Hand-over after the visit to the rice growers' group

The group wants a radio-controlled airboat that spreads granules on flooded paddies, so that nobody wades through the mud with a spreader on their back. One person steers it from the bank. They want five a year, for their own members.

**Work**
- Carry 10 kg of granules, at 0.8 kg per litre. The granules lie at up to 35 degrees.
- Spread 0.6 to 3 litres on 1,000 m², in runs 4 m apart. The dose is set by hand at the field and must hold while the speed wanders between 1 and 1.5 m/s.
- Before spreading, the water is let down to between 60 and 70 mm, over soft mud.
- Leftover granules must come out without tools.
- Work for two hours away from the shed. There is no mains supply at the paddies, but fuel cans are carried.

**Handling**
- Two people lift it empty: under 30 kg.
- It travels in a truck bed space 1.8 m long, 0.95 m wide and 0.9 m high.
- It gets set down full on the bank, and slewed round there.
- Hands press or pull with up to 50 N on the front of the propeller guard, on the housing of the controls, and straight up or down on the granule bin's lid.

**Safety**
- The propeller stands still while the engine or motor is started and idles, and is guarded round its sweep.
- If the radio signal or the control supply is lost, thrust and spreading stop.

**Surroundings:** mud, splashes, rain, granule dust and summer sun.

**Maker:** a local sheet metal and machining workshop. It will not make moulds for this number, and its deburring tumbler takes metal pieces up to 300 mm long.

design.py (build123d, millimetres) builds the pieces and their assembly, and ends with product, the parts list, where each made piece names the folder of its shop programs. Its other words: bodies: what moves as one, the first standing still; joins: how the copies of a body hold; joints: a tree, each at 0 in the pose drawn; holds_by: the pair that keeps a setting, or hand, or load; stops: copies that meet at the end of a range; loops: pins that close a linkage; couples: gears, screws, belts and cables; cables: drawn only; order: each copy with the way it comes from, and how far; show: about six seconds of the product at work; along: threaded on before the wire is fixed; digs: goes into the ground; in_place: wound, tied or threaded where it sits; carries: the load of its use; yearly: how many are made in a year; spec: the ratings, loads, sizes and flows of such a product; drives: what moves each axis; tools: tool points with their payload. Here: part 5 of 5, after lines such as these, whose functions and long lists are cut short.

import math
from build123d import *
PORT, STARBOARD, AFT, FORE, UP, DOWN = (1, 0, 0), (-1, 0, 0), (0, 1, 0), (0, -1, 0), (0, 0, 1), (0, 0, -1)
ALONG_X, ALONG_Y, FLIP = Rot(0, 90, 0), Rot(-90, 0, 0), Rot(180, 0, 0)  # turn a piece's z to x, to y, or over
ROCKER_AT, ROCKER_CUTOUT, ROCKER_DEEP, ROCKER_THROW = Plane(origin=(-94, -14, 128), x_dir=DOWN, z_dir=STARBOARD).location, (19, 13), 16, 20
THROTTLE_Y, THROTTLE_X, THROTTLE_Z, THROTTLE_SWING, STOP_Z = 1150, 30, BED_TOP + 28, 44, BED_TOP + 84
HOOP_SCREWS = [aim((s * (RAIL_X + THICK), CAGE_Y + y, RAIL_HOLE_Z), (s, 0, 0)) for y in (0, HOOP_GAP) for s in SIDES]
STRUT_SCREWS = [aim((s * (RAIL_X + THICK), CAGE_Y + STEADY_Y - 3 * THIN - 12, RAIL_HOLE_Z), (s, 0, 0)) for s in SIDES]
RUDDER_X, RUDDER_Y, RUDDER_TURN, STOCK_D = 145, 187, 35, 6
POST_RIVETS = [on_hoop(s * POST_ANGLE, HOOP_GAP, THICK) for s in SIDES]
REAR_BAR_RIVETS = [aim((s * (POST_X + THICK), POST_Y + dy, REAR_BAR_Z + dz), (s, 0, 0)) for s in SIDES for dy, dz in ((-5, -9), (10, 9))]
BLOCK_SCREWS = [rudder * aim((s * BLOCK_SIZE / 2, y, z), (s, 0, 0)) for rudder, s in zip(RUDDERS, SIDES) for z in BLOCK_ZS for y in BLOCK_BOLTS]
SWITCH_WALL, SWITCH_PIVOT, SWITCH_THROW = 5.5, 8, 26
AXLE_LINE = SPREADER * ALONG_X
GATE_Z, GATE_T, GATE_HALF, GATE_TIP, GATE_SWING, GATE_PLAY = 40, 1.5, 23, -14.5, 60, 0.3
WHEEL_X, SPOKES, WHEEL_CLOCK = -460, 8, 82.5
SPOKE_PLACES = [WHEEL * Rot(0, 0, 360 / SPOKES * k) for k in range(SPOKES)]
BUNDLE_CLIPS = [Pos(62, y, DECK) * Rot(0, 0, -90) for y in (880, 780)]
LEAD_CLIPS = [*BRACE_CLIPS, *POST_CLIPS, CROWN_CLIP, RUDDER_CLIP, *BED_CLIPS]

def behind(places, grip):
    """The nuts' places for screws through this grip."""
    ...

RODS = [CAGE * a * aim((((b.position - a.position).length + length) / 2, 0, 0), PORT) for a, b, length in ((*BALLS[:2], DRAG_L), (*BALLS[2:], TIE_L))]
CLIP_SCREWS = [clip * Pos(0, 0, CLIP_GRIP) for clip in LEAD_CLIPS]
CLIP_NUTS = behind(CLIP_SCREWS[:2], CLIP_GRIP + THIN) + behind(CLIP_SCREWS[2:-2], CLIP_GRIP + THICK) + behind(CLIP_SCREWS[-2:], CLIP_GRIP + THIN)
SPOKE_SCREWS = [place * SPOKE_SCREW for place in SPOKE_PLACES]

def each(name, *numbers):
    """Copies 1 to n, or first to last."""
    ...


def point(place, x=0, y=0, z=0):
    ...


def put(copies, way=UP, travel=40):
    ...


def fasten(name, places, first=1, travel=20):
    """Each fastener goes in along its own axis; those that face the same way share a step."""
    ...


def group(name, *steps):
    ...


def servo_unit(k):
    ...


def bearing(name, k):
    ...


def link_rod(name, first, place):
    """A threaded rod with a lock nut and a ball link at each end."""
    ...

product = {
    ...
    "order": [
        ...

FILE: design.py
        put("@cage", AFT, 330), *fasten("Cage screw", HOOP_SCREWS + STRUT_SCREWS), *fasten("Cage nut", behind(HOOP_SCREWS + STRUT_SCREWS, 0), travel=50),
        put("Driver key", PORT, 12), put("Propeller driver", AFT, 90), put("Propeller", AFT, 120), put("Propeller washer", AFT), put("Propeller nut", AFT), put(each("Propeller screw", 4), AFT),
        put(["Port post", "Starboard post"], AFT, 150), put(each("Sleeper screw", 11, 12)), *fasten("Post rivet", POST_RIVETS), put("Rear bar", AFT, 60), *fasten("Rear bar rivet", REAR_BAR_RIVETS),
        put(each("Pivot block", 4), AFT, 60), *fasten("Block screw", BLOCK_SCREWS, travel=30), *fasten("Block nut", behind(BLOCK_SCREWS, 0)),
        *[step for k in (1, 2) for step in (group(f"stock {k}", put(f"Rudder stock-{k}"), put(f"Tiller-{k}"), put(f"Tiller pin-{k}", PORT)), put(f"@stock {k}", UP, 480))],
        put(each("Rudder vane", 2), AFT, 100), put(each("Vane screw", 8), PORT),
        group("rudder servo", put(servo_unit(1)[:2]), put("Servo pillar-2", FORE), put("Servo pillar-1", AFT), put(each("Servo screw", 4)), put("Cable bush", FORE, 12)),  # the fore pillar goes on over the plug and lead
        put("@rudder servo"), put(each("Pillar screw", 4), DOWN), put("Servo horn-1"), put("Standoff"),
        link_rod("Drag", 1, RODS[0]), put("@Drag link", AFT), link_rod("Tie", 3, RODS[1]), put("@Tie link", AFT),
        put(["Horn bolt", "Port link bolt", "Starboard link bolt"]), put(each("Link nut", 2), DOWN, 12),
        group("shelf", put("Box shelf"), put(["Box post", "Box brace"], STARBOARD), put(each("Shelf rivet", 3), PORT)), put("@shelf", UP, 60), put(each("Rail rivet", 3), PORT),
        group("box", put("Radio box"), put(["Cable gland-1", "Gland ring-1", "Five-lead seal"], DOWN), put(["Cable gland-2", "Gland ring-2", "Three-lead seal"], DOWN), put(each("Gland nut", 2)),
              {"put": ["Stop switch-1", "Switch washer-1", "Switch lever-1"], "path": [[-13, 0, 0], [-20, 0, 4.6], [0, 0, 60]]}, {"put": ["Switch nut-1"], "path": [[8, 0, 0], [30, 0, -7]]},
              put(["Battery", "Control board", "Receiver"], UP, 70), put("Battery cushion"), put("Battery strap"), put(each("Board screw", 6), UP, 50)),
        put("@box", UP, 60), put(each("Box screw", 4), DOWN), group("lid", put("Box lid"), {"put": ["Lid seal-1"], "in_place": "wound"}), put("@lid"),

        group("spreader", put("Spreader body"), put("Lug insert-1", PORT), put("Lug insert-2", STARBOARD), put(each("Door insert", 2), AFT), put("Roller bush-1", STARBOARD, 70),
              {"put": ["Roller wiper-1"], "path": [[0, 0, -30], [-60, 0, 0]]}, put("Gate lip"), put("Lead grommet", AFT),
              group("sleeve", put("Dose sleeve"), put("Dose insert", AFT)),
              group("roller", put("Roller shaft"), put("Metering roller", PORT, 70), put("Roller pin"), put("@sleeve", STARBOARD, 130)), put("@roller", STARBOARD, 90),
              put("Roller cap", STARBOARD, 120), put(each("Cover screw", 2), STARBOARD), put("Roller bush-2", STARBOARD), put("Dose screw", AFT), put("Drain door", AFT), put(each("Door screw", 2), AFT),
              group("gate", put("Gate cover"), put(servo_unit(3)[:2], STARBOARD), put(each("Gate servo screw", 4)), put("Servo horn-3"), put("Horn sleeve-2"), put("Gate"), put("Horn pin-2")), put("@gate", PORT, 140), put(each("Cover screw", 3, 6), PORT),
              group("motor", put("Motor plate"), put(["Disc motor", "Disc motor shaft"]), put(each("Motor screw", 3), DOWN), put("Disc hub", DOWN), put("Disc set screw", AFT)),
              put("@motor", DOWN, 90), put(each("Motor plate screw", 3), DOWN), put("Spreading disc", DOWN), put(each("Disc screw", 3), DOWN), put("Barrel cap", PORT),
              put("Hopper"), put(each("Hopper screw", 4)), put("Spreader frame", FORE, 300), put("Lug screw-1", PORT, 30), put("Lug screw-2", STARBOARD, 30), put("Back rest", AFT), put(each("Hopper screw", 5, 6), AFT)),
        put("@spreader", UP, 100), put(each("Frame clamp", 2)), put(each("Deck washer", 6)), put(each("Deck screw", 6)), put("Hopper lid"),
        put("Shear coupling", STARBOARD), put("Link shaft", STARBOARD), put("Coupling pin-3", DOWN), put("Shear bolt", UP, 30), put("Shear nut", DOWN, 12),
        group("wheel bearing", put("Bearing housing"), put(bearing("Wheel bearing", 1), STARBOARD), put(bearing("Wheel bearing", 2), PORT), put("Axle seal", STARBOARD), put("Wheel axle", STARBOARD, 110),
              put("Coupling-1", PORT), put("Coupling pin-1", DOWN), put("Wheel bracket"), put(each("Housing screw", 4))),
        put("@wheel bearing", STARBOARD, 130), put(each("Deck washer", 7, 10)), put(each("Bracket screw", 4)), put("Coupling pin-2", DOWN), put("Deck pad", STARBOARD, 80),
        group("wheel", put("Wheel disc"), put("Wheel boss", PORT), *fasten("Spoke lug", [place * ALONG_X for place in SPOKE_PLACES], travel=30),
              *fasten("Spoke", [place * ALONG_X for place in SPOKE_PLACES], travel=50), *fasten("Spoke screw", SPOKE_SCREWS, travel=16), *fasten("Spoke nut", behind(SPOKE_SCREWS, 0), travel=10)),
        put("@wheel", STARBOARD, 70), put("Wheel pin"), *fasten("Bundle clip", BUNDLE_CLIPS),
        *fasten("Lead clip", LEAD_CLIPS[:-2]), *fasten("Clip screw", CLIP_SCREWS[:-2]), {"put": each("Clip nut", 2), "path": [[12, 0, 0], [0, -30, 0], [200, 0, 0]]}, *fasten("Clip nut", CLIP_NUTS[2:-2], 3, 10),
    ],
    "show": [
        {"move": {"stop switch": SWITCH_THROW, "engine switch": ROCKER_THROW, "crank": 360}, "seconds": 0.8},
        {"move": {"throttle": THROTTLE_SWING, "crank": 1440, "gate crank": GATE_SWING, "disc": 720, "wheel": 120}, "seconds": 1.4, "steady": True},
        {"move": {"steering": RUDDER_TURN, "crank": 2880, "disc": 1800, "wheel": 300}, "seconds": 1.2, "steady": True},
        {"move": {"steering": -RUDDER_TURN, "crank": 4680, "disc": 3240, "wheel": 540}, "seconds": 1.6, "steady": True},
        {"move": {"steering": 0, "throttle": 0, "gate crank": 0, "crank": 5400, "disc": 3600, "wheel": 630}, "seconds": 1},
    ],
    "spec": {
        "grams": 22000, "volts": 11.1,
        "loads": [{"on": "Wheel boss-1", "newtons": 140, "way": list(UP), "at": point(AXLE_LINE, z=WHEEL_X)}],
    },
}
